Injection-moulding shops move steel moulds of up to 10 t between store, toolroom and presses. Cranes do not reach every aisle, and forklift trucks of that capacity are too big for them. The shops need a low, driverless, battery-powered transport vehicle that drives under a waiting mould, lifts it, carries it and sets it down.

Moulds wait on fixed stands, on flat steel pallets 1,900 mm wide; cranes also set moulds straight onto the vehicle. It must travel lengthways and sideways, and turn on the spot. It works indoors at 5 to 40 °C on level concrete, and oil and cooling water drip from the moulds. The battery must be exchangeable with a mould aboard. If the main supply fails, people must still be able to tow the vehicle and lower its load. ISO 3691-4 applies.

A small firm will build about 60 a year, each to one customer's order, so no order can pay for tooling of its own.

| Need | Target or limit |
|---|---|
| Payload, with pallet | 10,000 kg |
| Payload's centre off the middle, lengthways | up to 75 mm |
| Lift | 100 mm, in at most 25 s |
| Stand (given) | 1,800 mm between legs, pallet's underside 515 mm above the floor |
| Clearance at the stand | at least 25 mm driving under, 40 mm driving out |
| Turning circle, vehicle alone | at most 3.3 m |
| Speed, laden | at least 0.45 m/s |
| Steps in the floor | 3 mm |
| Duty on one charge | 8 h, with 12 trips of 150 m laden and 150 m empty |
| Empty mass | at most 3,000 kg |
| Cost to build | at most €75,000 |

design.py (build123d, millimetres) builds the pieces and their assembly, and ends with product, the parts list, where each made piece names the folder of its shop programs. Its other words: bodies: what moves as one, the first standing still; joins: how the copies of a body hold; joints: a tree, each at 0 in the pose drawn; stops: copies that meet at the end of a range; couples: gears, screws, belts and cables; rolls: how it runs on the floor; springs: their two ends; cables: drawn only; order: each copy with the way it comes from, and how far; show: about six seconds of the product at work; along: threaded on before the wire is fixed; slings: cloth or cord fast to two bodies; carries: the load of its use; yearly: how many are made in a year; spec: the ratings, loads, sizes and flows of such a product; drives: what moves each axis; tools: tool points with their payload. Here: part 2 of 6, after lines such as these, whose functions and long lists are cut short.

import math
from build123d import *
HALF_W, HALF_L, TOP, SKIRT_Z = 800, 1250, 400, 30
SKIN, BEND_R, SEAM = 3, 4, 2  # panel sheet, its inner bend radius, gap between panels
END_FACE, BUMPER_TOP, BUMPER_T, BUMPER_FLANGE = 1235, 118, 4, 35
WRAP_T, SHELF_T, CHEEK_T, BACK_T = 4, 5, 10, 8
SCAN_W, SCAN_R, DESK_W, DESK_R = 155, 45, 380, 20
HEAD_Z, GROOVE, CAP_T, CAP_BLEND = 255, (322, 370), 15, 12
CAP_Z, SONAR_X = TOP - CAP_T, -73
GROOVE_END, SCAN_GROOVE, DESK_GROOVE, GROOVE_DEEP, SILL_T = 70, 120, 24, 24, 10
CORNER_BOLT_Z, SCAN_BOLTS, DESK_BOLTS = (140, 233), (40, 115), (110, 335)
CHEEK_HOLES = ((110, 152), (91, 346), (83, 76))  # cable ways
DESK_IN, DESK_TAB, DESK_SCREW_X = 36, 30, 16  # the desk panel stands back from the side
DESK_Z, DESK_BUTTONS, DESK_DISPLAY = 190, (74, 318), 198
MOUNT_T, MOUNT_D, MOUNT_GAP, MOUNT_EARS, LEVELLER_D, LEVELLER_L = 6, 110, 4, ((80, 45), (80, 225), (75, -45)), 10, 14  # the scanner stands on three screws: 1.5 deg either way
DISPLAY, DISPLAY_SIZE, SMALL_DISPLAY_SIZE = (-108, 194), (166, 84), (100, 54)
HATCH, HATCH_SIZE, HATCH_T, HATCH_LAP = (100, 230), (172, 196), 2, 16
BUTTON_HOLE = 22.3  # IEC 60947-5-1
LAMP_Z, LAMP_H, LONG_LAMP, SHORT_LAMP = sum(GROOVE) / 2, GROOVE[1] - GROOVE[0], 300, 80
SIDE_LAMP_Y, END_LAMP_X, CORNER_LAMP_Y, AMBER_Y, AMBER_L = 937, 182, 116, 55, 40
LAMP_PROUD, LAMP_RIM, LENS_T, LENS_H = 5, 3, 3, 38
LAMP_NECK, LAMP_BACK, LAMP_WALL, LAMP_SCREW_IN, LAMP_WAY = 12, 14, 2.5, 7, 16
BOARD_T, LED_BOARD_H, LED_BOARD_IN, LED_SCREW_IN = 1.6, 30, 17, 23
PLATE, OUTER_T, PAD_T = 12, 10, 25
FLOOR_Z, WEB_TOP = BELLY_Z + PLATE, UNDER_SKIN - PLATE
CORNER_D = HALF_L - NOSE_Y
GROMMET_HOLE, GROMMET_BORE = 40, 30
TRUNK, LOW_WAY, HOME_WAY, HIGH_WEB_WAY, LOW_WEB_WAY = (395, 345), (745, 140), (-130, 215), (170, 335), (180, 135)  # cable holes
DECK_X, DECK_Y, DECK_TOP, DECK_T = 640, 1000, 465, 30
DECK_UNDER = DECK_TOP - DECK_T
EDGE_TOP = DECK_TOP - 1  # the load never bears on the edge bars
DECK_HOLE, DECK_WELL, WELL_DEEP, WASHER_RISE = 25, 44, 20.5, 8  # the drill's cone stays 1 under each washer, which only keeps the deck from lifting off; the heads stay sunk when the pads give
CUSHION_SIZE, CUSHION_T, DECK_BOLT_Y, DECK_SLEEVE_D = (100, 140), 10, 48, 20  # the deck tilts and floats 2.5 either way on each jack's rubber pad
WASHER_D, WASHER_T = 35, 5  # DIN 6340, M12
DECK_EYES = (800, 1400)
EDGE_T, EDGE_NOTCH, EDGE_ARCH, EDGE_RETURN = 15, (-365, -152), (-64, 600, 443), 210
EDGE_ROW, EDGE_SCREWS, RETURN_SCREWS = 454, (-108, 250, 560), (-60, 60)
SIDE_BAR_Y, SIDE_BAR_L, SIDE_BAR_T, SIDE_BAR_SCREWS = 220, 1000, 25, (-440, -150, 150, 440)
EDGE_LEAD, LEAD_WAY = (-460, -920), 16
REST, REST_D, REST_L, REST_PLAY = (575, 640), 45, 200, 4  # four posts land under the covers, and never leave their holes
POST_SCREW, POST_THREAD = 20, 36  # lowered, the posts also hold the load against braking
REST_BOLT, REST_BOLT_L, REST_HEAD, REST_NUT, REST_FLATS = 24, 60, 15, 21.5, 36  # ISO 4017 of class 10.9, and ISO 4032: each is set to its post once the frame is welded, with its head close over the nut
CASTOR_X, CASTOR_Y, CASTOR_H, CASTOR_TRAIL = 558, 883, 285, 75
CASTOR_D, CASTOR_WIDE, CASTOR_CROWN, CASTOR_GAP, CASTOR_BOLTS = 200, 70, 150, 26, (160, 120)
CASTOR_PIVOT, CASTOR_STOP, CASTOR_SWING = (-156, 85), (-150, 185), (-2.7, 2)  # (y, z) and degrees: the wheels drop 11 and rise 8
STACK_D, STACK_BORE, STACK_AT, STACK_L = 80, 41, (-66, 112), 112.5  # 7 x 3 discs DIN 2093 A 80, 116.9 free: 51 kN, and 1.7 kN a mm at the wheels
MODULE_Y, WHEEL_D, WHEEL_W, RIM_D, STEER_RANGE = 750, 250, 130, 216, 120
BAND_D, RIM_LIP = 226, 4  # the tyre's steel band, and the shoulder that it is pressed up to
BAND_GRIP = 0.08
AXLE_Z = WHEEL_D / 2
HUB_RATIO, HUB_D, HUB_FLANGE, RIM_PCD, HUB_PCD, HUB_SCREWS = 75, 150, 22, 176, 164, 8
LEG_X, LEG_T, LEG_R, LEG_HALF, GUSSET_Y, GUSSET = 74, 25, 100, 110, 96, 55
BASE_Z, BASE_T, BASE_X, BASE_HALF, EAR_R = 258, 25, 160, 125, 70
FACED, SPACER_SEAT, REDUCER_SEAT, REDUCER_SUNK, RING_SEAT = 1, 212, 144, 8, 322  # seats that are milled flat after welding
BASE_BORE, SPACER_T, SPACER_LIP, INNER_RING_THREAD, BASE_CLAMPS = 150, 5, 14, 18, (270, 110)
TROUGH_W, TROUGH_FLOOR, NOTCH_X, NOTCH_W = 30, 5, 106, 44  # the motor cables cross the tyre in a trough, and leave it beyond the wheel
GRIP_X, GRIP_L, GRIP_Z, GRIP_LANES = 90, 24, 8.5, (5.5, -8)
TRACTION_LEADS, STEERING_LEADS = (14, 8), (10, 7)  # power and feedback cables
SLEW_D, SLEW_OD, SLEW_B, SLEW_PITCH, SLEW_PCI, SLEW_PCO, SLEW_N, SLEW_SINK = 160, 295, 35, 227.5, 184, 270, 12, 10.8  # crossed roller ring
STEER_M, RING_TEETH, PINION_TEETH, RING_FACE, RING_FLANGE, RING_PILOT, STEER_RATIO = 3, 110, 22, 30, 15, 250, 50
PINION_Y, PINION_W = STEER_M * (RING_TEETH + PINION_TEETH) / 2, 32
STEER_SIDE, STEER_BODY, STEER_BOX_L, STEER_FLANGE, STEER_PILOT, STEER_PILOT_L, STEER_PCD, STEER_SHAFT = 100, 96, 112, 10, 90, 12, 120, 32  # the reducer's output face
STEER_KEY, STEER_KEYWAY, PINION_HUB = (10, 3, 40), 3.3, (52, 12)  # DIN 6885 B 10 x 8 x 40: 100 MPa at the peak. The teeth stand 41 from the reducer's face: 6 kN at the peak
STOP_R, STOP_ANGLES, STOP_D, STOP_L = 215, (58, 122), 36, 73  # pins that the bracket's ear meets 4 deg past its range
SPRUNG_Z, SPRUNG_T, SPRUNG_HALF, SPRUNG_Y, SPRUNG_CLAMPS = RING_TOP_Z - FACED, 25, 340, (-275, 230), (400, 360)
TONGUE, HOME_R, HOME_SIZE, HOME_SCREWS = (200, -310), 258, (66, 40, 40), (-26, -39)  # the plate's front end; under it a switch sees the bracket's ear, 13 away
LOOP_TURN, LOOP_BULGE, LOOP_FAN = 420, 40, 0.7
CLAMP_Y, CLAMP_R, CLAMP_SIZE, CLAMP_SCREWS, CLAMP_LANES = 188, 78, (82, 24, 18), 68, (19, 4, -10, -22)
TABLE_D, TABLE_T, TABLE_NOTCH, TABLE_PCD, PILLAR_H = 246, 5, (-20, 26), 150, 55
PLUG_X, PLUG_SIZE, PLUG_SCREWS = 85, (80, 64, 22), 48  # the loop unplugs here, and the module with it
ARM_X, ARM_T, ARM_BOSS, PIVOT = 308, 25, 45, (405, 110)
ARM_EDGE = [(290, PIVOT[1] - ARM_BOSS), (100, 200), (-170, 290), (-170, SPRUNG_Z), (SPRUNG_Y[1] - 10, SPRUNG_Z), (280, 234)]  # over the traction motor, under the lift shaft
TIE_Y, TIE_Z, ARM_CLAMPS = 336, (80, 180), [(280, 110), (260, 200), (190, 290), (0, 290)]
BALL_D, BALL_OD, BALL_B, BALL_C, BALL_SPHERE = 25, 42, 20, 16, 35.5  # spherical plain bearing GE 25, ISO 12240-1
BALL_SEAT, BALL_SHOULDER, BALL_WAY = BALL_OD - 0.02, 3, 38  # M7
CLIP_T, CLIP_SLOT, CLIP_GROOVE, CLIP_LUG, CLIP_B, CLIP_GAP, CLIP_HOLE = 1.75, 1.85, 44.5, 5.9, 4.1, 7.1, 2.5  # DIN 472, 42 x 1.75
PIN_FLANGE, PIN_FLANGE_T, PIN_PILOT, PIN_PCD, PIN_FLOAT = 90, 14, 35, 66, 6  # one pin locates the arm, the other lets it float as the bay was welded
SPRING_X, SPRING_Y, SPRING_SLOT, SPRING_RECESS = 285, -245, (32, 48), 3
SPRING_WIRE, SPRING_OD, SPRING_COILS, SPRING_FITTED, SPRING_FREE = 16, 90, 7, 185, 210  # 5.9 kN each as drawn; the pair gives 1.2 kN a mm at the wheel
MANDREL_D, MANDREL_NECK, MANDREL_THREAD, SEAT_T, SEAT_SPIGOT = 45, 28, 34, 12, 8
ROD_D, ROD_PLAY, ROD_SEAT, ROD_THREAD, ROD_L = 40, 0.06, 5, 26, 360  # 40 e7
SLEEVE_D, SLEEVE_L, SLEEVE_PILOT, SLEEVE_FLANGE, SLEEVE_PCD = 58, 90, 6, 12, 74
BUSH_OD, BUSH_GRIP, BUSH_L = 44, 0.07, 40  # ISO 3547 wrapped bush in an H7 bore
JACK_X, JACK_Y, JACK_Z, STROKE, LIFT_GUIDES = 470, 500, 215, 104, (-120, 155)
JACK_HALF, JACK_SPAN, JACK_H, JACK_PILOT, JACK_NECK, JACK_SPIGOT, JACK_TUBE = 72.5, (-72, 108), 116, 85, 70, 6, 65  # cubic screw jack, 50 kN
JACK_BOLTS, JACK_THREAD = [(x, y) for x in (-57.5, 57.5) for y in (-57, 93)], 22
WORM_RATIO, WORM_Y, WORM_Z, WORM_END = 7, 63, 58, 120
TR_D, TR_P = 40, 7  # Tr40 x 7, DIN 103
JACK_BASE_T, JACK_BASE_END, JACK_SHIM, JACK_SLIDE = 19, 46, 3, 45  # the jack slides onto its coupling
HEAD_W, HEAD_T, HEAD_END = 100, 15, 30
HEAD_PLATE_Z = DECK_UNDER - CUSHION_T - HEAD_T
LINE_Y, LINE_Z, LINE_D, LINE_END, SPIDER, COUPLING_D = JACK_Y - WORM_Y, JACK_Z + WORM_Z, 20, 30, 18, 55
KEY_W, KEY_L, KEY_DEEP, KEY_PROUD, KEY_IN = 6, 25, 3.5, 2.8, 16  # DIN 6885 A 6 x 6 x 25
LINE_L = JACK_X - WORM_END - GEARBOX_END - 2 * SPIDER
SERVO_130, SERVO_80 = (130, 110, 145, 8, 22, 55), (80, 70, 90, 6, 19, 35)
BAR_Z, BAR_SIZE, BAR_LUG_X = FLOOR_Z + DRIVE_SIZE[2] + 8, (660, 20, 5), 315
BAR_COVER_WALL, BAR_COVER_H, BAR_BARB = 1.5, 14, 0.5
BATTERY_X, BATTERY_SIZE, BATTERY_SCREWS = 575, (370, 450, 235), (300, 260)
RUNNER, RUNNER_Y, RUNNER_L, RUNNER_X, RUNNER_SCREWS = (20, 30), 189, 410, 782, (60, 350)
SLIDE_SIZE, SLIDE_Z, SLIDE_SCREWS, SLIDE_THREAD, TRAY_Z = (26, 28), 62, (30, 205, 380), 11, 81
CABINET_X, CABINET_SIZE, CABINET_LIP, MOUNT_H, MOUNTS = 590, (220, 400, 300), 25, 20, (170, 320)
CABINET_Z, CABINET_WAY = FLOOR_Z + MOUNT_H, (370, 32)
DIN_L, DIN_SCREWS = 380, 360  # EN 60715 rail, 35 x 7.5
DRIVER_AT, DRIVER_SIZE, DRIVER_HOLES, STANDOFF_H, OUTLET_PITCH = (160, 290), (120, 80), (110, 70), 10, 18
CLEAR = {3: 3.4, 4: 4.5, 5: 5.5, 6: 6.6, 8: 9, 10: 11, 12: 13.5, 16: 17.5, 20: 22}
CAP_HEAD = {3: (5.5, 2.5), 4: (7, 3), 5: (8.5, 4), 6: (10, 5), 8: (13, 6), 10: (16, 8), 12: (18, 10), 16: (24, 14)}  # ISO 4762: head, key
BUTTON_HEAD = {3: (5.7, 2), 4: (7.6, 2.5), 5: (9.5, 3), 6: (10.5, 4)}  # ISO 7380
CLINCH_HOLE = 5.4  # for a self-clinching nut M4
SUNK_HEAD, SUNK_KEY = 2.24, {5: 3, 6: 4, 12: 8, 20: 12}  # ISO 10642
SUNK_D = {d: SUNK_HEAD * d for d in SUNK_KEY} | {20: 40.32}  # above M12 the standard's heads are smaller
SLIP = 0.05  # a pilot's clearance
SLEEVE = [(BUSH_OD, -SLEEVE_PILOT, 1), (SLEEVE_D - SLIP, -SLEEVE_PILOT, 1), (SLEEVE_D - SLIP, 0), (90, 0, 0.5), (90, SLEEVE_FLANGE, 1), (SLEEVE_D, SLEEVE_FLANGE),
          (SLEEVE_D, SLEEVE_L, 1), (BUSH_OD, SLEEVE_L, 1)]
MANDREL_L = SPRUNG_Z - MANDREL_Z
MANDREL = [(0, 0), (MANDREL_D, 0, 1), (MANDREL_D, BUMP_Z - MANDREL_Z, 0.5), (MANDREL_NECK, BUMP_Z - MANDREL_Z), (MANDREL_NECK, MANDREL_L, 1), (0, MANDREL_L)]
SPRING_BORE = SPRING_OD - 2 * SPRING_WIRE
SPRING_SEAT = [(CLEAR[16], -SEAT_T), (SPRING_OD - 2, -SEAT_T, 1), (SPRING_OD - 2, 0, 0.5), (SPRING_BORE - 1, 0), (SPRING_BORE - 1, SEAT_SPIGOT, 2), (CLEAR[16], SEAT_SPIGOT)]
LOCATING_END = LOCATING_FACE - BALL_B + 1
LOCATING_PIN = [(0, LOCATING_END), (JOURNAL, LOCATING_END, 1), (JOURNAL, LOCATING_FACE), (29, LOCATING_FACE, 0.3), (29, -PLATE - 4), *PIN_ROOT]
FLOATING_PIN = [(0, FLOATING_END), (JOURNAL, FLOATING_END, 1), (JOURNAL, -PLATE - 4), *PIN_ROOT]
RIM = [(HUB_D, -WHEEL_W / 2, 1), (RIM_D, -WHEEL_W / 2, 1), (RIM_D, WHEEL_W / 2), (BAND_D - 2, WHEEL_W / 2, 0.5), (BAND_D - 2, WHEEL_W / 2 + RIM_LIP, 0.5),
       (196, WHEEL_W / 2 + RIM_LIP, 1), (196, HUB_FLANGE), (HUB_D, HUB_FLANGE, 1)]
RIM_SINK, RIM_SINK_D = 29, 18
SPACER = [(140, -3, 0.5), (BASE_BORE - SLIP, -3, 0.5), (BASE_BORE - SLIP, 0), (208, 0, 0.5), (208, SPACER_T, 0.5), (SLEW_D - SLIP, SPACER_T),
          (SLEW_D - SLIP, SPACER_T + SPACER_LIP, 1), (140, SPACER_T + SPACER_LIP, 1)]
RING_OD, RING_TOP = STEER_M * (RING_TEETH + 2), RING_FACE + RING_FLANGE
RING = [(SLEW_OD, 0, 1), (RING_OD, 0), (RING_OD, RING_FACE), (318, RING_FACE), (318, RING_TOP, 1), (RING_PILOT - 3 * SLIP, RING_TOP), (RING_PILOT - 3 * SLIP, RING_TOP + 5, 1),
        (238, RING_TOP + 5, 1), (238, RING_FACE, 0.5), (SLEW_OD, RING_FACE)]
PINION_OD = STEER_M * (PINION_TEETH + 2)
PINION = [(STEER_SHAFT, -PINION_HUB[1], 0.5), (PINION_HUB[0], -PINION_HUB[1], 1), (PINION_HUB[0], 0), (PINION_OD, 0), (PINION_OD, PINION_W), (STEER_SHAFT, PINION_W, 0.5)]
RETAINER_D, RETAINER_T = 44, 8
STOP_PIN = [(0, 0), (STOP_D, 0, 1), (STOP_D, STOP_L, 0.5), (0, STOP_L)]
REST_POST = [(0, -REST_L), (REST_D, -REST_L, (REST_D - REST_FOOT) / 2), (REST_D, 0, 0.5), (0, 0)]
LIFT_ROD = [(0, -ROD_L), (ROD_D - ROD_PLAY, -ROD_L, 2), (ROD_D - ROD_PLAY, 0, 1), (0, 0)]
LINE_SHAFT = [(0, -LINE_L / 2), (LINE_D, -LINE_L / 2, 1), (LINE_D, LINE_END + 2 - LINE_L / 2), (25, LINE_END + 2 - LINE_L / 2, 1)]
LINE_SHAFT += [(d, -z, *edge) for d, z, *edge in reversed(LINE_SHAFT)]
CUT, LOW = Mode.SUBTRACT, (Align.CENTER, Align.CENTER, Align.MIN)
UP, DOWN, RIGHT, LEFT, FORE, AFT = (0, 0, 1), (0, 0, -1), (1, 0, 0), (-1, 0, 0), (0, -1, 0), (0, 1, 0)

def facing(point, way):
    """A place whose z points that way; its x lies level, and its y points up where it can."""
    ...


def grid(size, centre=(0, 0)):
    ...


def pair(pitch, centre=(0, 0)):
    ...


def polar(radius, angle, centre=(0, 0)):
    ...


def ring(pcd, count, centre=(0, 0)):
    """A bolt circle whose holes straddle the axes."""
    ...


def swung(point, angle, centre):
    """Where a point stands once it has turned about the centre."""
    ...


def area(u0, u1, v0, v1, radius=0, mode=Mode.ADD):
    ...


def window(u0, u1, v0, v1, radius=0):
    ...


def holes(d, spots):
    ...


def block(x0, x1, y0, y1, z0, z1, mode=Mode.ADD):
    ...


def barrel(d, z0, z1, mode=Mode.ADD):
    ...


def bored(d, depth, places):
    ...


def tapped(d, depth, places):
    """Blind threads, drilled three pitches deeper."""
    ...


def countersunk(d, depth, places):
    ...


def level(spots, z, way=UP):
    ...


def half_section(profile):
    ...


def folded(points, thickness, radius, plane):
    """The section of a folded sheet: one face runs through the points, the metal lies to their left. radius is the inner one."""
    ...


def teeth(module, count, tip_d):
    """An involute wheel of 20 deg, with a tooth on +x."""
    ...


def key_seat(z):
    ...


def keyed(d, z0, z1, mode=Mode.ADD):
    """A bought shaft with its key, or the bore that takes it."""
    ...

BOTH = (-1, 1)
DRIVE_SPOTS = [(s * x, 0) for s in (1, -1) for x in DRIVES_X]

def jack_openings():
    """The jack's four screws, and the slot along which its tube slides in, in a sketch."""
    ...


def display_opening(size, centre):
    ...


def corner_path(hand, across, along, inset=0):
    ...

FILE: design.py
def corner_back(hand, width, bolts, panel_screws=()):
    with BuildPart() as back:
        with BuildSketch():
            area(hand * WRAP_T, hand * (width - CHEEK_T), SKIRT_Z, CAP_Z)
            holes(CLEAR[8], [(hand * u, z) for u in bolts for z in CORNER_BOLT_Z])
            if panel_screws:
                holes(5, panel_screws)
        extrude(amount=BACK_T)
    return back.part


def make_scanner_back():
    return corner_back(-1, SCAN_W, SCAN_BOLTS)


def make_desk_back():
    return corner_back(1, DESK_W, DESK_BOLTS, [(DESK_SCREW_X, z) for z in CORNER_BOLT_Z])


DESK_FACE = HALF_L - END_FACE


def make_corner_cheek():
    with BuildPart() as cheek:
        with BuildSketch():
            area(WRAP_T, CORNER_D, SKIRT_Z, CAP_Z)
            window(0, DESK_FACE + SKIN, BUMPER_TOP, HEAD_Z)
            holes(GROMMET_HOLE, CHEEK_HOLES)
        extrude(amount=CHEEK_T)
        tapped(5, 12, [facing((DESK_FACE + SKIN, z, CHEEK_T / 2), LEFT) for z in CORNER_BOLT_Z])
    return cheek.part


LINER_Z, LINER_R = (GROOVE[0] - SILL_T, GROOVE[1] + 10), 16


def make_scanner_liner():
    """The back of the groove; it carries the amber marker and the sonar."""
    with BuildPart() as liner:
        path = corner_path(-1, SCAN_W - CHEEK_T, CORNER_D - BACK_T, GROOVE_DEEP)
        extrude(folded(path, WRAP_T, LINER_R - WRAP_T, Plane.XY.offset(LINER_Z[0])), LINER_Z[1] - LINER_Z[0], dir=UP)
        bored(12, WRAP_T, [facing((-GROOVE_DEEP, AMBER_Y, LAMP_Z), RIGHT), facing((SONAR_X, GROOVE_DEEP, LAMP_Z), FORE)])  # M12 x 1
        bored(LAMP_WAY, WRAP_T, [facing((-GROOVE_DEEP, CORNER_LAMP_Y, LAMP_Z), RIGHT)])
    return liner.part


def make_desk_liner():
    with BuildPart() as liner:
        with BuildSketch():
            area(WRAP_T, CORNER_D - BACK_T, *LINER_Z)
            holes(LAMP_WAY, [(CORNER_LAMP_Y, LAMP_Z)])
        extrude(amount=WRAP_T)
    return liner.part


def make_scanner_sill():
    """The groove's floor. It stands back from the head's face, and leaves a ledge there."""
    with BuildPart() as sill:
        with BuildSketch() as shape:
            area(-WRAP_T, CHEEK_T - SCAN_W, WRAP_T, CORNER_D - BACK_T)
            window(-GROOVE_DEEP, -SCAN_W, GROOVE_DEEP, CORNER_D)
            for inset, radius in ((WRAP_T, SCAN_R - WRAP_T), (GROOVE_DEEP, LINER_R)):
                fillet(shape.vertices().sort_by_distance((-inset, inset, 0))[0], radius)
        extrude(amount=SILL_T)
    return sill.part


def make_desk_sill():
    with BuildPart() as sill:
        with BuildSketch() as shape:
            area(WRAP_T, GROOVE_DEEP, WRAP_T, CORNER_D - BACK_T)
            fillet(shape.vertices().sort_by_distance((0, 0, 0))[0], DESK_R - WRAP_T)
        extrude(amount=SILL_T)
    return sill.part


def make_desk_panel():
    back, low = CORNER_D - BACK_T, BUMPER_TOP + SEAM / 2
    with BuildPart() as panel:
        path = [(DESK_IN - DESK_TAB, back - SKIN), (DESK_IN, back - SKIN), (DESK_IN, DESK_FACE), (DESK_W, DESK_FACE)]
        extrude(folded(path, SKIN, BEND_R, Plane.XY.offset(low)), HEAD_Z - BUMPER_TOP - SEAM, dir=UP)
        with BuildSketch(Plane.XZ.offset(-DESK_FACE)):
            display_opening(SMALL_DISPLAY_SIZE, (DESK_DISPLAY, DESK_Z))
        extrude(amount=-SKIN, mode=CUT)
        bored(BUTTON_HOLE, SKIN, [facing((x, DESK_FACE, DESK_Z), FORE) for x in DESK_BUTTONS])
        bored(CLEAR[5], SKIN, [facing((x, y, z), FORE) for x, y in DESK_SCREWS for z in CORNER_BOLT_Z])
    return panel.part


DESK_SCREWS = [(DESK_SCREW_X, CORNER_D - BACK_T - SKIN), (DESK_W - CHEEK_T / 2, DESK_FACE)]


# ------------------------------------------------------------------------------------------------ light strips
LAMP_FLOOR = LAMP_WALL - LAMP_BACK


def led_screws(length):
    return pair(length - 2 * LED_SCREW_IN)


def lamp_coring(length):
    """Two grooves behind the flange keep its wall even."""
    with BuildPart() as grooves:
        with BuildSketch(), Locations(*((0, s * (LAMP_H + LENS_H) / 4) for s in BOTH)):
            SlotOverall(length - 4, 1.6)
        extrude(amount=LAMP_PROUD - LAMP_WALL, taper=2)
    return grooves.part


def lamp_housing(length):
    with BuildPart() as housing:
        with BuildSketch():
            RectangleRounded(length, LAMP_H, 3)
        extrude(amount=LAMP_PROUD, taper=1)
        fillet(housing.edges().group_by(Axis.Z)[-1], 0.8)
        with BuildSketch():
            RectangleRounded(length - 2 * LAMP_NECK, LENS_H + 2, 3)
        extrude(amount=-LAMP_BACK, taper=1)
        with Locations(*level(led_screws(length), -LAMP_BACK, DOWN)):  # bosses for the board's screws
            Cone(3.5, 3.3, 7, align=LOW)
        fillet(housing.edges(Select.LAST).filter_by(GeomType.CIRCLE).group_by(Axis.Z)[-1], 0.8)
        with BuildSketch(Plane.XY.offset(LAMP_PROUD)):
            RectangleRounded(length - 2 * LAMP_RIM + 0.4, LENS_H + 0.4, 2)
        extrude(amount=-LENS_T, mode=CUT)
        with BuildSketch(Plane.XY.offset(LAMP_PROUD - LENS_T)):
            RectangleRounded(length - 2 * (LAMP_NECK + LAMP_WALL), LENS_H + 2 - 2 * LAMP_WALL, 1.5)
        extrude(amount=LAMP_FLOOR + LENS_T - LAMP_PROUD, taper=1, mode=CUT)
        fillet(housing.edges(Select.LAST).group_by(Axis.Z)[0], 1)
        add(lamp_coring(length), mode=CUT)
        bored(CLEAR[3], LAMP_PROUD, level(pair(length - 2 * LAMP_SCREW_IN), LAMP_PROUD))
        bored(2.3, 8.5, level(led_screws(length), LAMP_FLOOR))
        bored(14, LAMP_WALL, level([(0, 0)], LAMP_FLOOR))  # for the board's plug
    return housing.part


def make_long_lamp_housing():
    return lamp_housing(LONG_LAMP)


def make_short_lamp_housing():
    return lamp_housing(SHORT_LAMP)


def lens(length, u0, u1):
    with BuildPart() as pane:
        with BuildSketch():
            area(u0, u1, -LENS_H / 2, LENS_H / 2, 2)
            holes(CLEAR[3], [spot for spot in pair(length - 2 * LAMP_SCREW_IN) if u0 < spot[0] < u1])
        extrude(amount=LENS_T)
    return pane.part


def make_end_lens():
    return lens(LONG_LAMP, LAMP_RIM - LONG_LAMP / 2, LONG_LAMP / 2 - LAMP_RIM)


def make_side_lens():
    return lens(LONG_LAMP, LAMP_RIM - LONG_LAMP / 2, LONG_LAMP / 2 - AMBER_L)


def make_amber_lens():
    return lens(LONG_LAMP, LONG_LAMP / 2 - AMBER_L + 0.2, LONG_LAMP / 2 - LAMP_RIM)


def make_corner_lens():
    return lens(SHORT_LAMP, LAMP_RIM - SHORT_LAMP / 2, SHORT_LAMP / 2 - LAMP_RIM)


def bare_board(size, screws):
    with BuildPart() as board:
        with BuildSketch():
            Rectangle(*size)
            holes(3.2, screws)
        extrude(amount=BOARD_T)
    return board.part


def make_long_led_board():
    return bare_board((LONG_LAMP - 2 * LED_BOARD_IN, LED_BOARD_H), led_screws(LONG_LAMP))


def make_short_led_board():
    return bare_board((SHORT_LAMP - 2 * LED_BOARD_IN, LED_BOARD_H), led_screws(SHORT_LAMP))


def make_lamp_driver_board():
    return bare_board(DRIVER_SIZE, grid(DRIVER_HOLES))


# ------------------------------------------------------------------------------------------------ deck
PLATE_X, PLATE_Y = DECK_X - EDGE_T, DECK_Y - EDGE_T
SHORT_EDGE_X, SHORT_EDGE_L = (EDGE_NOTCH[0] - DECK_X) / 2, EDGE_NOTCH[0] + DECK_X
FRONT_SCREWS = [*EDGE_SCREWS, *(SHORT_EDGE_X + u for u in RETURN_SCREWS)]
RETURN_Y = PLATE_Y - EDGE_RETURN / 2
HEAD_BOLTS = [(0, s * DECK_BOLT_Y) for s in BOTH]
DECK_BOLTS = [(x + u, y + v) for x, y in grid((2 * JACK_X, 2 * JACK_Y)) for u, v in HEAD_BOLTS]
REST_SPOTS = [(s * REST[0], -end * REST[1]) for end in (1, -1) for s in (end, -end)]


def make_deck_plate():
    with BuildPart() as deck:
        Box(2 * PLATE_X, 2 * PLATE_Y, DECK_T, align=LOW)
        with Locations(*level(DECK_BOLTS, DECK_T)):  # the screws' heads sink in
            barrel(DECK_WELL, -WELL_DEEP, 0, CUT)
        with Locations(*level(DECK_BOLTS, DECK_T - WELL_DEEP)):
            CounterSinkHole(DECK_HOLE / 2, DECK_WELL / 2, DECK_T, 118)
        countersunk(POST_SCREW, DECK_T, level(REST_SPOTS, DECK_T))
        bored(16, DECK_T, level(grid(DECK_EYES), DECK_T))  # M16, for the eye bolts that lift the deck off
        row = EDGE_ROW - DECK_UNDER
        with PolarLocations(0, 2):
            tapped(6, 18, [facing((x, -PLATE_Y, row), FORE) for x in FRONT_SCREWS])
            tapped(6, 18, [facing((PLATE_X, y, row), RIGHT) for y in (*(u - RETURN_Y for u in RETURN_SCREWS), *(u + SIDE_BAR_Y for u in SIDE_BAR_SCREWS))])
    return deck.part


def make_rest_post():
    with BuildPart() as post:
        revolve(half_section(REST_POST), Axis.Z)
        tapped(POST_SCREW, POST_THREAD, level([(0, 0)], 0))
    return post.part


def make_deck_edge():
    with BuildPart() as edge:
        with BuildSketch(), Locations((0, -EDGE_ROW)):
            area(EDGE_NOTCH[1], DECK_X, DECK_UNDER, EDGE_TOP, 2)
            window(*EDGE_ARCH[:2], TOP, EDGE_ARCH[2], 5)
        extrude(amount=EDGE_T)
        countersunk(6, EDGE_T, level([(u, 0) for u in EDGE_SCREWS], EDGE_T))
    return edge.part


def edge_bar(length, thickness, screws):
    with BuildPart() as bar:
        with BuildSketch():
            area(-length / 2, length / 2, DECK_UNDER - EDGE_ROW, EDGE_TOP - EDGE_ROW, 2)
        extrude(amount=thickness)
        countersunk(6, thickness, level([(u, 0) for u in screws], thickness))
    return bar.part


def make_short_deck_edge():
    return edge_bar(SHORT_EDGE_L, EDGE_T, RETURN_SCREWS)


def make_deck_corner():
    return edge_bar(EDGE_RETURN, EDGE_T, RETURN_SCREWS)


def make_deck_side_bar():
    return edge_bar(SIDE_BAR_L, SIDE_BAR_T, SIDE_BAR_SCREWS)


# ------------------------------------------------------------------------------------------------ lift
GUIDE_SPOTS = [(0, y) for y in LIFT_GUIDES]
HEAD_SEATS = [(0, 0), *GUIDE_SPOTS]


def jack_foot():
    area(-JACK_HALF - 2.5, JACK_HALF + 2.5, JACK_SPAN[0] - 3, JACK_SPAN[1] + 3, 8)


def jack_base(thickness):
    with BuildPart() as base:
        with BuildSketch():
            jack_foot()
            with Locations((0, sum(LIFT_GUIDES) / 2)):
                SlotCenterToCenter(LIFT_GUIDES[1] - LIFT_GUIDES[0], 2 * JACK_BASE_END, rotation=90)
            holes(JACK_PILOT, [(0, 0)])
            holes(CLEAR[12], JACK_BOLTS)
            holes(SLEEVE_D, GUIDE_SPOTS)
            holes(8, [spot for guide in GUIDE_SPOTS for spot in ring(SLEEVE_PCD, 4, guide)])
        extrude(amount=thickness)
    return base.part


def make_jack_base():
    """Its face and its three bores are cut in one set-up, so screw and rods stand parallel whatever the frame does."""
    with BuildPart() as base:
        add(jack_base(JACK_BASE_T))
        for d, spots in ((JACK_PILOT, [(0, 0)]), (SLEEVE_D, GUIDE_SPOTS)):
            with Locations(*level(spots, JACK_BASE_T)):
                CounterSinkHole(d / 2, d / 2 + 0.5, JACK_BASE_T, 90)
    return base.part


def make_jack_shim():
    """It lies under the jack alone, and keeps the base's wings off the welded seat."""
    with BuildPart() as shim:
        with BuildSketch():
            jack_foot()
            jack_openings()
        extrude(amount=JACK_SHIM)
    return shim.part


def make_head_plate():
    with BuildPart() as plate:
        with BuildSketch():
            area(-HEAD_W / 2, HEAD_W / 2, LIFT_GUIDES[0] - HEAD_END, LIFT_GUIDES[1] + HEAD_END, 12)
            holes(12, HEAD_BOLTS)
        extrude(amount=HEAD_T)
        bored(ROD_D, ROD_SEAT, level(HEAD_SEATS, 0, DOWN))
        countersunk(12, HEAD_T, level(HEAD_SEATS, HEAD_T))
    return plate.part


def make_lift_shaft():
    with BuildPart() as shaft:
        revolve(half_section(LINE_SHAFT), Axis.Z)
        for s in BOTH:
            extrude(key_seat(s * (LINE_L / 2 - KEY_IN)), KEY_W, mode=CUT)
    return shaft.part


def make_lift_rod():
    with BuildPart() as rod:
        revolve(half_section(LIFT_ROD), Axis.Z)
        tapped(12, ROD_THREAD, level([(0, 0)], 0))
    return rod.part


def make_guide_sleeve():
    with BuildPart() as sleeve:
        revolve(half_section(SLEEVE), Axis.Z)
        bored(CLEAR[8], SLEEVE_FLANGE, level(ring(SLEEVE_PCD, 4), SLEEVE_FLANGE))
    return sleeve.part


# ------------------------------------------------------------------------------------------------ drive module
EAR = (0, -PINION_Y)
HANG_SPRINGS = [(s * SPRING_X, SPRING_Y) for s in (1, -1)]
STOP_SPOTS = [polar(STOP_R, angle) for angle in STOP_ANGLES]
TABLE_ANGLE = 90 + LOOP_TURN
PILLARS = [polar(TABLE_PCD / 2, angle) for angle in (45, 135, 315)]  # the cables come up in the fourth quarter
CLAMP_SPOTS = [(CLAMP_SIZE[1] / 2, CLAMP_Y + s * CLAMP_SCREWS / 2) for s in BOTH]
HOME_SPOTS, PLUG_SPOTS = [(x, -HOME_R) for x in HOME_SCREWS], [(PLUG_X - PLUG_SIZE[0] / 4, CLAMP_Y + s * PLUG_SCREWS / 2) for s in BOTH]


def bracket_base():
    """The plate as cut."""
    with BuildPart() as base:
        with BuildSketch():
            RectangleRounded(2 * BASE_X, 2 * BASE_HALF, 30)
            with Locations((0, -PINION_Y / 2)):
                SlotCenterToCenter(PINION_Y, 2 * EAR_R, rotation=90)
            for s in BOTH:
                window(s * NOTCH_X, s * (BASE_X + 20), -NOTCH_W / 2, NOTCH_W / 2, 6)
            holes(STEER_PILOT, [EAR])  # centres the reducer
            holes(CLEAR[8], grid(BASE_CLAMPS))  # it is held by these on the mill
        extrude(amount=BASE_T)
    return base.part


def make_bracket_base():
    """The cables' well and trough keep a floor, which closes them off from the tyre."""
    with BuildPart() as base:
        add(bracket_base())
        barrel(SPACER_SEAT, BASE_T - FACED, BASE_T, CUT)
        barrel(BASE_BORE, TROUGH_FLOOR, BASE_T, CUT)
        block(-BASE_X, BASE_X, -TROUGH_W / 2, TROUGH_W / 2, TROUGH_FLOOR, BASE_T, CUT)
        tapped(10, INNER_RING_THREAD, level(ring(SLEW_PCI, SLEW_N), BASE_T - FACED))
        bored(REDUCER_SEAT, REDUCER_SUNK, level([EAR], 0, DOWN))
        bored(8, BASE_T, level(ring(STEER_PCD, 4, EAR), BASE_T))
    return base.part


def make_bracket_leg():
    with BuildPart() as leg:
        with BuildSketch():
            with BuildLine():
                Polyline((LEG_R, 0), (LEG_HALF, BASE_Z - AXLE_Z), (-LEG_HALF, BASE_Z - AXLE_Z), (-LEG_R, 0))
                ThreePointArc((-LEG_R, 0), (0, -LEG_R), (LEG_R, 0))
            make_face()
            holes(SERVO_130[1], [(0, 0)])  # centres reducer and motor
            holes(8, ring(SERVO_130[2], 4))
            holes(CLEAR[10], ring(HUB_PCD, HUB_SCREWS))
        extrude(amount=LEG_T)
    return leg.part


def make_bracket_gusset():
    with BuildPart() as gusset:
        with BuildSketch():
            Polygon((0, -10), (0, -GUSSET - 20), (10, -GUSSET - 20), (GUSSET, -10), (GUSSET, 0), (10, 0), align=None)
        extrude(amount=PLATE / 2, both=True)
    return gusset.part


def make_wheel_rim():
    with BuildPart() as rim:
        revolve(half_section(RIM), Axis.Z)
        with Locations(*level(ring(RIM_PCD, HUB_SCREWS), -WHEEL_W / 2, DOWN)):
            CounterBoreHole(CLEAR[10] / 2, RIM_SINK_D / 2, RIM_SINK, WHEEL_W / 2 + HUB_FLANGE)
    return rim.part


def make_bearing_spacer():
    with BuildPart() as spacer:
        revolve(half_section(SPACER), Axis.Z)
        bored(CLEAR[10], SPACER_T, level(ring(SLEW_PCI, SLEW_N), SPACER_T))
        tapped(5, 10, level(PILLARS, SPACER_T + SPACER_LIP))
    return spacer.part


def make_cable_table():
    """It fills the plate's bore, flush with its top. The clamp stands along x, and behind it the cables dive through the open quarter."""
    with BuildPart() as table:
        with BuildSketch():
            Circle(TABLE_D / 2)
            window(TABLE_NOTCH[0], TABLE_D, TABLE_NOTCH[1], TABLE_D, 15)
            holes(5, pair(CLAMP_SCREWS, (CLAMP_R, CLAMP_SIZE[1] / 2)))
        extrude(amount=TABLE_T)
        countersunk(5, TABLE_T, level([swung(pillar, -TABLE_ANGLE, (0, 0)) for pillar in PILLARS], TABLE_T))
    return table.part


def make_ring_gear():
    with BuildPart() as gear:
        extrude(teeth(STEER_M, RING_TEETH, RING_OD), RING_FACE, dir=UP)
        barrel(SLEW_OD + 10, 0, RING_FACE, CUT)
        revolve(half_section([(min(d, RING[3][0]), z, *edge) for d, z, *edge in RING if (d, z) != (RING_OD, RING_FACE)]), Axis.Z)
        bored(CLEAR[10], RING_FLANGE, level(ring(SLEW_PCO, SLEW_N), RING_TOP))
    return gear.part


def make_steering_pinion():
    with BuildPart() as pinion:
        extrude(Pos(0, 0, -PINION_HUB[1]) * teeth(STEER_M, PINION_TEETH, PINION_OD), PINION_HUB[1] + PINION_W, dir=UP)
        revolve(half_section(PINION), Axis.Z, mode=Mode.INTERSECT)
        block(0, STEER_SHAFT / 2 + STEER_KEYWAY, -STEER_KEY[0] / 2, STEER_KEY[0] / 2, -PINION_HUB[1], PINION_W, CUT)  # DIN 6885 keyway
    return pinion.part


def make_pinion_retainer():
    with BuildPart() as retainer:
        Cylinder(RETAINER_D / 2, RETAINER_T, align=LOW)
        countersunk(12, RETAINER_T, level([(0, 0)], RETAINER_T))
    return retainer.part


def make_steering_stop():
    with BuildPart() as pin:
        revolve(half_section(STOP_PIN), Axis.Z)
        tapped(12, ROD_THREAD, level([(0, 0)], STOP_L))
    return pin.part


def module_plate():
    """The plate as cut and drilled."""
    with BuildPart() as plate:
        with BuildSketch():
            area(-SPRUNG_HALF, SPRUNG_HALF, *SPRUNG_Y, 10)
            area(-TONGUE[0], TONGUE[0], TONGUE[1], 0, 20)  # it carries the unwound cables
            holes(RING_PILOT, [(0, 0)])
            holes(10, ring(SLEW_PCO, SLEW_N))
            holes(CLEAR[16], HANG_SPRINGS)
            holes(5, CLAMP_SPOTS + PLUG_SPOTS + HOME_SPOTS)
            holes(CLEAR[8], grid(SPRUNG_CLAMPS))  # it is held by these on the mill
        extrude(amount=SPRUNG_T)
        countersunk(12, SPRUNG_T, level(STOP_SPOTS, SPRUNG_T))  # the cables slide over them
    return plate.part


def make_module_plate():
    with BuildPart() as plate:
        add(module_plate())
        barrel(RING_SEAT, 0, FACED, CUT)
    return plate.part

def swing_arm(hand):
    """The plate as cut, seen from outside: u runs from the steering axis to the pivot (hand 1) or away from it (hand -1), v is the height above the floor."""
    low, high = polar(ARM_BOSS, -90, PIVOT), polar(ARM_BOSS, 60, PIVOT)
    with BuildPart() as arm:
        with BuildSketch() as shape:
            with BuildLine():
                Polyline(low, *ARM_EDGE, high)
                ThreePointArc(high, polar(ARM_BOSS, 0, PIVOT), low)
            make_face()
            fillet([shape.vertices().sort_by_distance((*ARM_EDGE[k], 0))[0] for k in (0, 1, 5)], 40)
            holes(BALL_WAY, [PIVOT])
            holes(CLEAR[8], ARM_CLAMPS)  # it is held by these on the mill
        extrude(amount=ARM_T)
        if hand < 0:
            mirror(about=Plane.YZ, mode=Mode.REPLACE)
    return arm.part


def make_swing_arm():
    """Its seat opens outward, and is bored before the arm is welded: the spherical bearings take up what welding leaves out of line."""
    with BuildPart() as arm:
        add(swing_arm(1))
        with Locations((*PIVOT, ARM_T)):
            CounterSinkHole(BALL_SEAT / 2, BALL_SEAT / 2 + 0.5, ARM_T - BALL_SHOULDER, 90)
        bored(CLIP_GROOVE, CLIP_SLOT, level([PIVOT], BALL_SHOULDER + BALL_C + CLIP_SLOT))
    return arm.part


def make_left_swing_arm():
    with BuildPart() as arm:
        add(mirror(make_swing_arm(), Plane.YZ, mode=Mode.PRIVATE))
    return arm.part


def make_arm_tie():
    with BuildPart() as tie:
        with BuildSketch():
            area(-ARM_X, ARM_X, *TIE_Z)
        extrude(amount=PLATE)
    return tie.part


def pivot_pin(profile):
    with BuildPart() as pin:
        revolve(half_section(profile), Axis.Z)
        bored(CLEAR[10], PIN_FLANGE_T, level(ring(PIN_PCD, 4), PIN_FLANGE_T))
    return pin.part


def make_locating_pin():
    with BuildPart() as pin:
        add(pivot_pin(LOCATING_PIN))
        tapped(12, ROD_THREAD, level([(0, 0)], LOCATING_END, DOWN))
    return pin.part


def make_floating_pin():
    return pivot_pin(FLOATING_PIN)


def make_spring_seat():
    with BuildPart() as seat:
        revolve(half_section(SPRING_SEAT), Axis.Z)
    return seat.part


def make_spring_mandrel():
    with BuildPart() as mandrel:
        revolve(half_section(MANDREL), Axis.Z)
        tapped(16, MANDREL_THREAD, [facing((0, 0, 0), DOWN), facing((0, 0, MANDREL_L), UP)])
    return mandrel.part


def make_suspension_spring():
    with BuildPart() as spring:
        barrel(SPRING_OD, 0, SPRING_FITTED)
        barrel(SPRING_BORE, 0, SPRING_FITTED, CUT)
    return spring.part


# ------------------------------------------------------------------------------------------------ battery tray, cabinet and bars
SLIDE_Y = RUNNER_Y + RUNNER[0] / 2
TRAY_HALF, TRAY_LIP = SLIDE_Y + SLIDE_SIZE[0], 31
TRAY_SCREWS = [facing((x, s * (TRAY_HALF + SKIN), SLIDE_Z - TRAY_Z), (0, s, 0)) for s in BOTH for x in SLIDE_SCREWS]


def make_battery_runner():
    wide, high = RUNNER
    with BuildPart() as runner:
        block(0, RUNNER_L, -wide / 2, wide / 2, 0, high)
        bored(CLEAR[6], wide, [facing((x, wide / 2, SLIDE_Z - FLOOR_Z), AFT) for x in SLIDE_SCREWS])
        tapped(6, 16, level([(x, 0) for x in RUNNER_SCREWS], 0, DOWN))
    return runner.part


def make_battery_tray():
    """Drawn from the runners' outer ends, at its underside. Its lips are screwed to two locking slides, which carry it right out through the side."""
    with BuildPart() as tray:
        section = [(TRAY_HALF + SKIN, -TRAY_LIP), (TRAY_HALF + SKIN, SKIN), (-TRAY_HALF - SKIN, SKIN), (-TRAY_HALF - SKIN, -TRAY_LIP)]
        extrude(folded(section, SKIN, BEND_R, Plane.YZ), RUNNER_L, dir=RIGHT)
        bored(CLEAR[6], SKIN, TRAY_SCREWS)
        bored(CLEAR[8], SKIN, level(grid(BATTERY_SCREWS, (RUNNER_X - BATTERY_X, 0)), SKIN))
    return tray.part


CABINET_COVER_SCREWS = grid((CABINET_SIZE[1] - 60, CABINET_SIZE[2] - 2 * CABINET_LIP + 16), (0, CABINET_SIZE[2] / 2))


def make_cabinet():
    deep, long, high = CABINET_SIZE
    with BuildPart() as cabinet:
        section = [(deep / 2, high - CABINET_LIP), (deep / 2, high), (-deep / 2, high), (-deep / 2, 0), (deep / 2, 0), (deep / 2, CABINET_LIP)]
        extrude(folded(section, SKIN, BEND_R, Plane.XZ.offset(long / 2)), long, dir=AFT)
        with BuildSketch(Plane.YZ.offset(-deep / 2)), Locations(*((0, z - CABINET_Z) for _, z in (HIGH_WEB_WAY, LOW_WEB_WAY))):
            SlotOverall(*CABINET_WAY)
        extrude(amount=SKIN, mode=CUT)
        bored(CLEAR[6], SKIN, level(grid(MOUNTS), 0, DOWN))
        bored(CLINCH_HOLE, SKIN, [facing((-deep / 2, y, z), LEFT) for y, z in pair(DIN_SCREWS, (0, high / 2))])
        bored(CLINCH_HOLE, SKIN, [facing((deep / 2, y, z), RIGHT) for y, z in CABINET_COVER_SCREWS])
    return cabinet.part


def make_cabinet_cover():
    with BuildPart() as cover:
        with BuildSketch():
            area(-CABINET_SIZE[1] / 2, CABINET_SIZE[1] / 2, 8, CABINET_SIZE[2] - 8, 4)
            holes(CLEAR[4], CABINET_COVER_SCREWS)
            with Locations((0, CABINET_SIZE[2] / 2)), GridLocations(24, 90, 14, 2):
                SlotOverall(70, 8, rotation=90, mode=CUT)
        extrude(amount=HATCH_T)
    return cover.part


def make_bus_bar():
    with BuildPart() as bar:
        with BuildSketch():
            RectangleRounded(*BAR_SIZE[:2], 3)
            holes(CLEAR[6], DRIVE_SPOTS + pair(2 * BAR_LUG_X))
        extrude(amount=BAR_SIZE[2])
    return bar.part


# ------------------------------------------------------------------------------------------------ bought: fasteners
def make_screw(kind):
    """A socket screw by its name in the standard: cap (ISO4762), button (ISO7380) or countersunk (ISO10642)."""
    standard, size = kind.split(" M")
    d, length = map(int, size.split("x"))
    if standard == "ISO4762":
        (head, key), top = CAP_HEAD[d], d
        profile = [(0, 0), (head, 0), (head, top, d / 10), (0, top)]
    elif standard == "ISO7380":
        (head, key), top = BUTTON_HEAD[d], 0.55 * d
        profile = [(0, 0), (head, 0), (head, 0.15 * top), (0.85 * head, 0.55 * top), (0.5 * head, top), (0, top)]
    else:
        head, key, top = SUNK_D[d], SUNK_KEY[d], 0
        profile = [(0, -head / 2), (head, 0), (0, 0)]
    with BuildPart() as screw:
        revolve(half_section(profile), Axis.Z)
        revolve(half_section([(0, -length), (d, -length, d / 10), (d, 0), (0, 0)]), Axis.Z)
        with BuildSketch(Plane.XY.offset(top)):
            RegularPolygon(key / 2, 6, major_radius=False)
        extrude(amount=-0.4 * d, mode=CUT)
    return screw.part


def turned(profile):
    with BuildPart() as piece:
        revolve(half_section(profile), Axis.Z)
    return piece.part


def hexagon(across, z0, z1):
    with BuildSketch(Plane.XY.offset(z0)) as flats:
        RegularPolygon(across / 2, 6, major_radius=False)
    return flats.sketch, z1 - z0


def make_board_screw():
    with BuildPart() as screw:
        revolve(half_section([(0, -9.5), (0.6, -9.5), (2.9, -7.2), (2.9, 0), (5.5, 0), (5.5, 2.4, 1), (0, 2.4)]), Axis.Z)
        with Locations((0, 0, 2.4)), PolarLocations(0, 2, angular_range=180):
            Box(2.8, 0.7, 2.4, mode=CUT)
    return screw.part


def nut(d, across, high):
    with BuildPart() as piece:
        extrude(*hexagon(across, 0, high))
        revolve(half_section([(d, 0), (1.16 * across, 0, 0.08 * across), (1.16 * across, high, 0.08 * across), (d, high)]), Axis.Z, mode=Mode.INTERSECT)
    return piece.part


def make_nut():
    return nut(6, 10, 5.2)


def make_rest_nut():
    return nut(REST_BOLT, REST_FLATS, REST_NUT)


def make_rest_bolt():
    with BuildPart() as bolt:
        add(nut(REST_BOLT, REST_FLATS, REST_HEAD))
        revolve(half_section([(0, -REST_BOLT_L), (REST_BOLT, -REST_BOLT_L, 1), (REST_BOLT, REST_HEAD), (0, REST_HEAD)]), Axis.Z)
    return bolt.part


def make_levelling_screw():
    with BuildPart() as screw:
        revolve(half_section([(CLEAR[5], 0), (LEVELLER_D, 0, 0.5), (LEVELLER_D, LEVELLER_L, 0.5), (CLEAR[5], LEVELLER_L)]), Axis.Z)
        block(-LEVELLER_D, LEVELLER_D, -0.6, 0.6, LEVELLER_L - 2, LEVELLER_L, CUT)
    return screw.part


def make_clinch_nut():
    return turned([(4, -0.9), (CLINCH_HOLE, -0.9), (CLINCH_HOLE, 0), (7.9, 0), (7.9, 2), (4, 2)])


def make_heavy_washer():
    return turned([(13, 0), (WASHER_D, 0), (WASHER_D, WASHER_T, 1), (13, WASHER_T)])


def make_deck_sleeve():
    return turned([(13, 0), (DECK_SLEEVE_D, 0, 0.5), (DECK_SLEEVE_D, CUSHION_T + WASHER_RISE, 0.5), (13, CUSHION_T + WASHER_RISE)])


def make_deck_cushion():
    with BuildPart() as pad:
        with BuildSketch():
            RectangleRounded(*CUSHION_SIZE, 5)
            holes(DECK_SLEEVE_D, HEAD_BOLTS)
        extrude(amount=CUSHION_T)
    return pad.part


def make_circlip():
    outer = CLIP_GROOVE / 2  # it presses on the groove's floor
    reach, across = outer - CLIP_LUG + CLIP_HOLE, CLIP_GAP / 2 + CLIP_HOLE
    lean = math.asin(across / reach)
    with BuildPart() as clip:
        with BuildSketch() as flat:
            Circle(outer + CLIP_B)
            holes(2 * (outer - 0.8 * CLIP_B), [(0, -0.2 * CLIP_B)])  # off centre: the ring thins towards its lugs
            with Locations(Rot(0, 0, math.degrees(lean))), Locations((-CLIP_GAP / 4, -outer)):
                Rectangle(2 * CLIP_HOLE + CLIP_GAP / 2, 2 * CLIP_LUG)
            mirror(about=Plane.YZ)
            Circle(outer, mode=Mode.INTERSECT)
            window(-CLIP_GAP / 2, CLIP_GAP / 2, -2 * outer, 0)
            fillet(flat.vertices(), 0.2 * CLIP_B)
            holes(CLIP_HOLE, pair(2 * across, (0, -reach * math.cos(lean))))  # for the pliers
        extrude(amount=CLIP_T)
    return clip.part


def make_parallel_key():
    with BuildPart() as key:
        with BuildSketch():
            SlotOverall(KEY_L, KEY_W)
        extrude(amount=KEY_W)
        chamfer(key.faces().sort_by(Axis.Z)[0].edges() + key.faces().sort_by(Axis.Z)[-1].edges(), 0.3)
    return key.part


def standoff(d, across, high, thread):
    with BuildPart() as piece:
        extrude(*hexagon(across, 0, high))
        barrel(d, -thread, 0)
        barrel(d, high - thread, high, CUT)
    return piece.part


def make_standoff():
    return standoff(3, 5.5, STANDOFF_H, 6)


def make_table_pillar():
    return standoff(5, 8, PILLAR_H, 8)


def grommet(neck, bore, plate, lip):
    face = plate / 2
    return turned([(bore, -face - lip, lip / 4), (neck - 2, -face - lip), (neck + 3, -face), (neck, -face), (neck, face), (neck + 2 * lip, face),
                   (neck + 2 * lip, face + lip, lip / 2), (bore, face + lip, lip / 4)])


def make_grommet():
    return grommet(GROMMET_HOLE, GROMMET_BORE, PLATE, 4)


def make_lamp_grommet():
    return grommet(LAMP_WAY, 10, WRAP_T, 2)


def make_cover_grommet():
    return grommet(LEAD_WAY, 6, SKIN, 2)


def make_cheek_grommet():
    return grommet(GROMMET_HOLE, GROMMET_BORE, CHEEK_T, 3)


def make_edge_guard():
    """A rubber channel round a cable slot, drawn from the sheet's inner face."""
    long, wide = CABINET_WAY
    with BuildPart() as guard:
        for lip, low, high in ((0, -SKIN, 0), (4, 0, 2), (4, -SKIN - 2, -SKIN)):
            with BuildSketch(Plane.XY.offset(low)):
                SlotOverall(long + lip, wide + lip)
                SlotOverall(long - 5, wide - 5, mode=CUT)
            extrude(amount=high - low)
    return guard.part


def make_cable_clamp():
    """One half; the other is the same, turned over. The cables are laid in with their plugs on."""
    long, wide, high = CLAMP_SIZE
    with BuildPart() as clamp:
        with BuildSketch():
            RectangleRounded(long, wide, 4)
        extrude(amount=-high / 2)
        countersunk(5, high / 2, level(pair(CLAMP_SCREWS), -high / 2, DOWN))
        for x, d in zip(CLAMP_LANES, TRACTION_LEADS + STEERING_LEADS):
            bored(d, wide, [facing((x, wide / 2, 0), AFT)])
    return clamp.part


def make_module_plug():
    """Plug and socket, mated"""
    long, wide, high = PLUG_SIZE
    with BuildPart() as plug:
        with BuildSketch():
            RectangleRounded(long, wide, 4)
        extrude(amount=high)
        block(-0.5, 0.5, -wide, wide, high - 2, high, CUT)
        countersunk(5, high, level([(x - PLUG_X, y - CLAMP_Y) for x, y in PLUG_SPOTS], high))
    return plug.part


def make_bar_cover():
    """A channel with closed ends that snaps over a bus bar and its screws; the lugs leave through one side."""
    long, wide, _ = BAR_SIZE
    inner, outer = wide / 2 + 0.2, wide / 2 + 0.2 + BAR_COVER_WALL
    with BuildPart() as cover:
        block(-long / 2 - 2, long / 2 + 2, -outer, outer, -2.5, BAR_COVER_H + BAR_COVER_WALL)
        with BuildSketch(Plane.YZ):
            Polygon((0, -2.5), (inner + 0.5, -2.5), (wide / 2 - BAR_BARB, 0), (inner, 0), (inner, BAR_COVER_H), (0, BAR_COVER_H), align=None)
            mirror(about=Plane.YZ)
        extrude(amount=long / 2 + 0.5, both=True, mode=CUT)
        with Locations(*pair(2 * BAR_LUG_X)):
            block(-9, 9, 0, wide, -3, BAR_SIZE[2] + LUG_T + 1, CUT)
    return cover.part


def cable_grip(leads):
    """A slit rubber block in the trough, which the bearing spacer squeezes onto two cables."""
    with BuildPart() as grip:
        block(-GRIP_L / 2, GRIP_L / 2, -TROUGH_W / 2 - 0.3, TROUGH_W / 2 + 0.3, 0, BASE_T - FACED - TROUGH_FLOOR + 0.5)
        for y, d in zip(GRIP_LANES, leads):
            bored(d, GRIP_L, [facing((GRIP_L / 2, y, GRIP_Z), RIGHT)])
            block(-GRIP_L, GRIP_L, y - 0.25, y + 0.25, GRIP_Z, BASE_T, CUT)
    return grip.part


def make_traction_cable_grip():
    return cable_grip(TRACTION_LEADS)


def make_steering_cable_grip():
    return cable_grip(STEERING_LEADS)


def make_rubber_mount():
    return turned([(6, 0), (25, 0), (23, MOUNT_H / 2), (25, MOUNT_H), (6, MOUNT_H), (6, MOUNT_H + 10), (0, MOUNT_H + 10), (0, 10), (6, 10)])


# ------------------------------------------------------------------------------------------------ bought: bearings, slides, screw jacks and wheels
def make_guide_bush():
    return turned([(ROD_D, 0), (BUSH_OD + BUSH_GRIP, 0, 0.5), (BUSH_OD + BUSH_GRIP, BUSH_L, 0.5), (ROD_D, BUSH_L)])


def make_pivot_race():
    with BuildPart() as race:
        Cylinder(BALL_OD / 2, BALL_C)
        chamfer(race.edges().filter_by(GeomType.CIRCLE), 0.6)
        Sphere(BALL_SPHERE / 2 + 0.03, rotation=(0, 90, 0), mode=CUT)
    return race.part


def make_pivot_ball():
    with BuildPart() as ball:
        Sphere(BALL_SPHERE / 2)
        barrel(BALL_OD, -BALL_B / 2, BALL_B / 2, Mode.INTERSECT)
        barrel(BALL_D, -BALL_B, BALL_B, CUT)
    return ball.part


def slide_member(low, high, face):
    """A telescopic slide, from its outer end and the face on the runner. The balls and the middle member are left out"""
    with BuildPart() as member:
        block(0, RUNNER_L, low, high, -SLIDE_SIZE[1] / 2, SLIDE_SIZE[1] / 2)
        block(0, RUNNER_L, 13.05 if face else 13, 18.05, -8 + 0.05 * bool(face), 8 - 0.05 * bool(face), Mode.ADD if face else CUT)
        bored(6, SLIDE_THREAD, slide_holes(face))
    return member.part


def slide_holes(face):
    return [facing((x, face, 0), AFT if face else FORE) for x in SLIDE_SCREWS]


def make_slide_rail():
    return slide_member(0, 18, 0)


def make_slide_bar():
    with BuildPart() as bar:
        add(slide_member(18.05, SLIDE_SIZE[0], SLIDE_SIZE[0]))
        block(-12, 0, 14, SLIDE_SIZE[0], -4, 4)  # the lever that frees its lock, in and out
    return bar.part


# The screw jack is drawn from its foot, without teeth, thread or bearings
WHEEL_SECTION = [(TR_D + 0.1, 11), (60, 11), (60, WORM_Z - 15), (96, WORM_Z - 15), (96, WORM_Z + 15), (60, WORM_Z + 15), (60, JACK_H - 11), (TR_D + 0.1, JACK_H - 11)]
WORM_BODY, COLLAR_Z, COLLAR_T, SCREW_TOP = (29.8, 80), -JACK_SPIGOT - STROKE, 14, HEAD_PLATE_Z + ROD_SEAT - JACK_Z


def make_jack_housing():
    tube_end = COLLAR_Z - COLLAR_T - 6
    with BuildPart() as housing:
        with BuildSketch():
            area(-JACK_HALF, JACK_HALF, *JACK_SPAN, 6)
        extrude(amount=JACK_H)
        with Locations(*((0, y, z) for y in JACK_SPAN for z in range(28, 100, 15))):  # cooling grooves
            Box(2 * JACK_HALF, 10, 7, mode=CUT)
        revolve(half_section([(0, tube_end), (JACK_TUBE, tube_end, 1), (JACK_TUBE, -JACK_SPIGOT), (JACK_PILOT - SLIP, -JACK_SPIGOT, 1), (JACK_PILOT - SLIP, 0), (0, 0)]), Axis.Z)
        barrel(JACK_NECK, JACK_H, JACK_H + 14)
        barrel(JACK_TUBE - 6, tube_end + 3, -JACK_SPIGOT, CUT)
        barrel(TR_D + 1, -JACK_SPIGOT, JACK_H + 14, CUT)
        revolve(half_section([(d + 0.1 if d > TR_D + 1 else 0, z + math.copysign(0.05, z - WORM_Z)) for d, z in WHEEL_SECTION]), Axis.Z, mode=CUT)
        with Locations(facing((0, WORM_Y, WORM_Z), RIGHT)):
            Cylinder(WORM_BODY[0] / 2 + 0.3, WORM_BODY[1] + 0.1, mode=CUT)
            Cylinder(LINE_D / 2 + 0.05, 2 * JACK_HALF, mode=CUT)
        bored(12, JACK_THREAD, level(JACK_BOLTS, 0, DOWN))
    return housing.part


def make_worm():
    with BuildPart() as worm:
        Cylinder(WORM_BODY[0] / 2, WORM_BODY[1])
        barrel(LINE_D, LINE_END - WORM_END, WORM_END)
        keyed(LINE_D, WORM_END - KEY_IN - KEY_L / 2, WORM_END - KEY_IN + KEY_L / 2)
        extrude(*hexagon(17, -WORM_END, LINE_END - WORM_END))  # for a spanner
    return worm.part


def make_worm_wheel():
    return turned(WHEEL_SECTION)


def make_lift_screw():
    with BuildPart() as screw:
        revolve(half_section([(0, COLLAR_Z - COLLAR_T), (54, COLLAR_Z - COLLAR_T, 1), (54, COLLAR_Z), (TR_D - SLIP, COLLAR_Z), (TR_D - SLIP, SCREW_TOP, 1), (0, SCREW_TOP)]), Axis.Z)
        bored(12, ROD_THREAD, level([(0, 0)], SCREW_TOP))
    return screw.part


BELLOWS_Z = JACK_Z + JACK_H
BELLOWS_H = HEAD_PLATE_Z - BELLOWS_Z


def make_bellows():
    folds = [(56 if k % 2 else 92, 18 + k * (BELLOWS_H - 36) / 9) for k in range(10)]
    low, high = JACK_NECK - 1.5, TR_D - 1.2  # the cuffs are stretched over their seats
    inside = [(low, 0), (low, 14), *folds, (high, BELLOWS_H - 14), (high, BELLOWS_H)]
    return turned(inside + [(d + 12, z) for d, z in reversed(inside)])


def slew_track(side):
    """The raceway, with the crossed rollers drawn as one ridge"""
    ridge, gap = 10, 0.5 if side > 0 else 0
    return [(SLEW_PITCH + side / 2, SLEW_B), (SLEW_PITCH + side / 2, SLEW_B / 2 + ridge), (SLEW_PITCH + 2 * ridge + gap / 5, SLEW_B / 2), (SLEW_PITCH + side / 2, SLEW_B / 2 - ridge), (SLEW_PITCH + side / 2, 0)]


def make_slewing_outer_ring():
    with BuildPart() as race:
        revolve(half_section([(SLEW_OD, 0, 1.5), (SLEW_OD, SLEW_B, 1.5), *slew_track(1)]), Axis.Z)
        with Locations(*level(ring(SLEW_PCO, SLEW_N), 0, DOWN)):
            CounterBoreHole(CLEAR[10] / 2, 8.75, SLEW_SINK, SLEW_B)
    return race.part


def make_slewing_inner_ring():
    with BuildPart() as race:
        revolve(half_section([(SLEW_D, 0, 1.5), (SLEW_D, SLEW_B, 1.5), *slew_track(-1)]), Axis.Z)
        with Locations(*level(ring(SLEW_PCI, SLEW_N), SLEW_B)):
            CounterBoreHole(CLEAR[10] / 2, 8.75, SLEW_SINK, SLEW_B)
    return race.part


def make_drive_tyre():
    with BuildPart() as tread:
        Cylinder(WHEEL_D / 2, WHEEL_W)
        fillet(tread.edges().filter_by(GeomType.CIRCLE), 8)
        Cylinder(BAND_D / 2, WHEEL_W, mode=CUT)
    return tread.part


def make_tyre_band():
    return turned([(RIM_D - BAND_GRIP, -WHEEL_W / 2, 1), (BAND_D, -WHEEL_W / 2), (BAND_D, WHEEL_W / 2), (RIM_D - BAND_GRIP, WHEEL_W / 2, 1)])


CASTOR_RIM, CASTOR_AXLE, CASTOR_HEAD, CASTOR_RACE_Z = 170, 35, 150, CASTOR_H - 38
CASTOR_TRACK = CASTOR_GAP + CASTOR_WIDE
CASTOR_PINS, STACK_TOP = ((CASTOR_PIVOT, 30), (CASTOR_STOP, 16)), STACK_AT[1] + STACK_L
KINGPIN = [(0, CASTOR_RACE_Z - 16), (56, CASTOR_RACE_Z - 16), (56, CASTOR_RACE_Z - 8), (40, CASTOR_RACE_Z - 8), (40, CASTOR_RACE_Z), (0, CASTOR_RACE_Z)]


def make_castor_plate():
    with BuildPart() as plate:
        with BuildSketch(Plane.XY.offset(CASTOR_H)):
            RectangleRounded(CASTOR_BOLTS[0] + 40, CASTOR_BOLTS[1] + 40, 15)
            holes(16, grid(CASTOR_BOLTS))
        extrude(amount=-20)
        barrel(CASTOR_HEAD, CASTOR_RACE_Z, CASTOR_H - 20)
        revolve(half_section(KINGPIN), Axis.Z)
    return plate.part
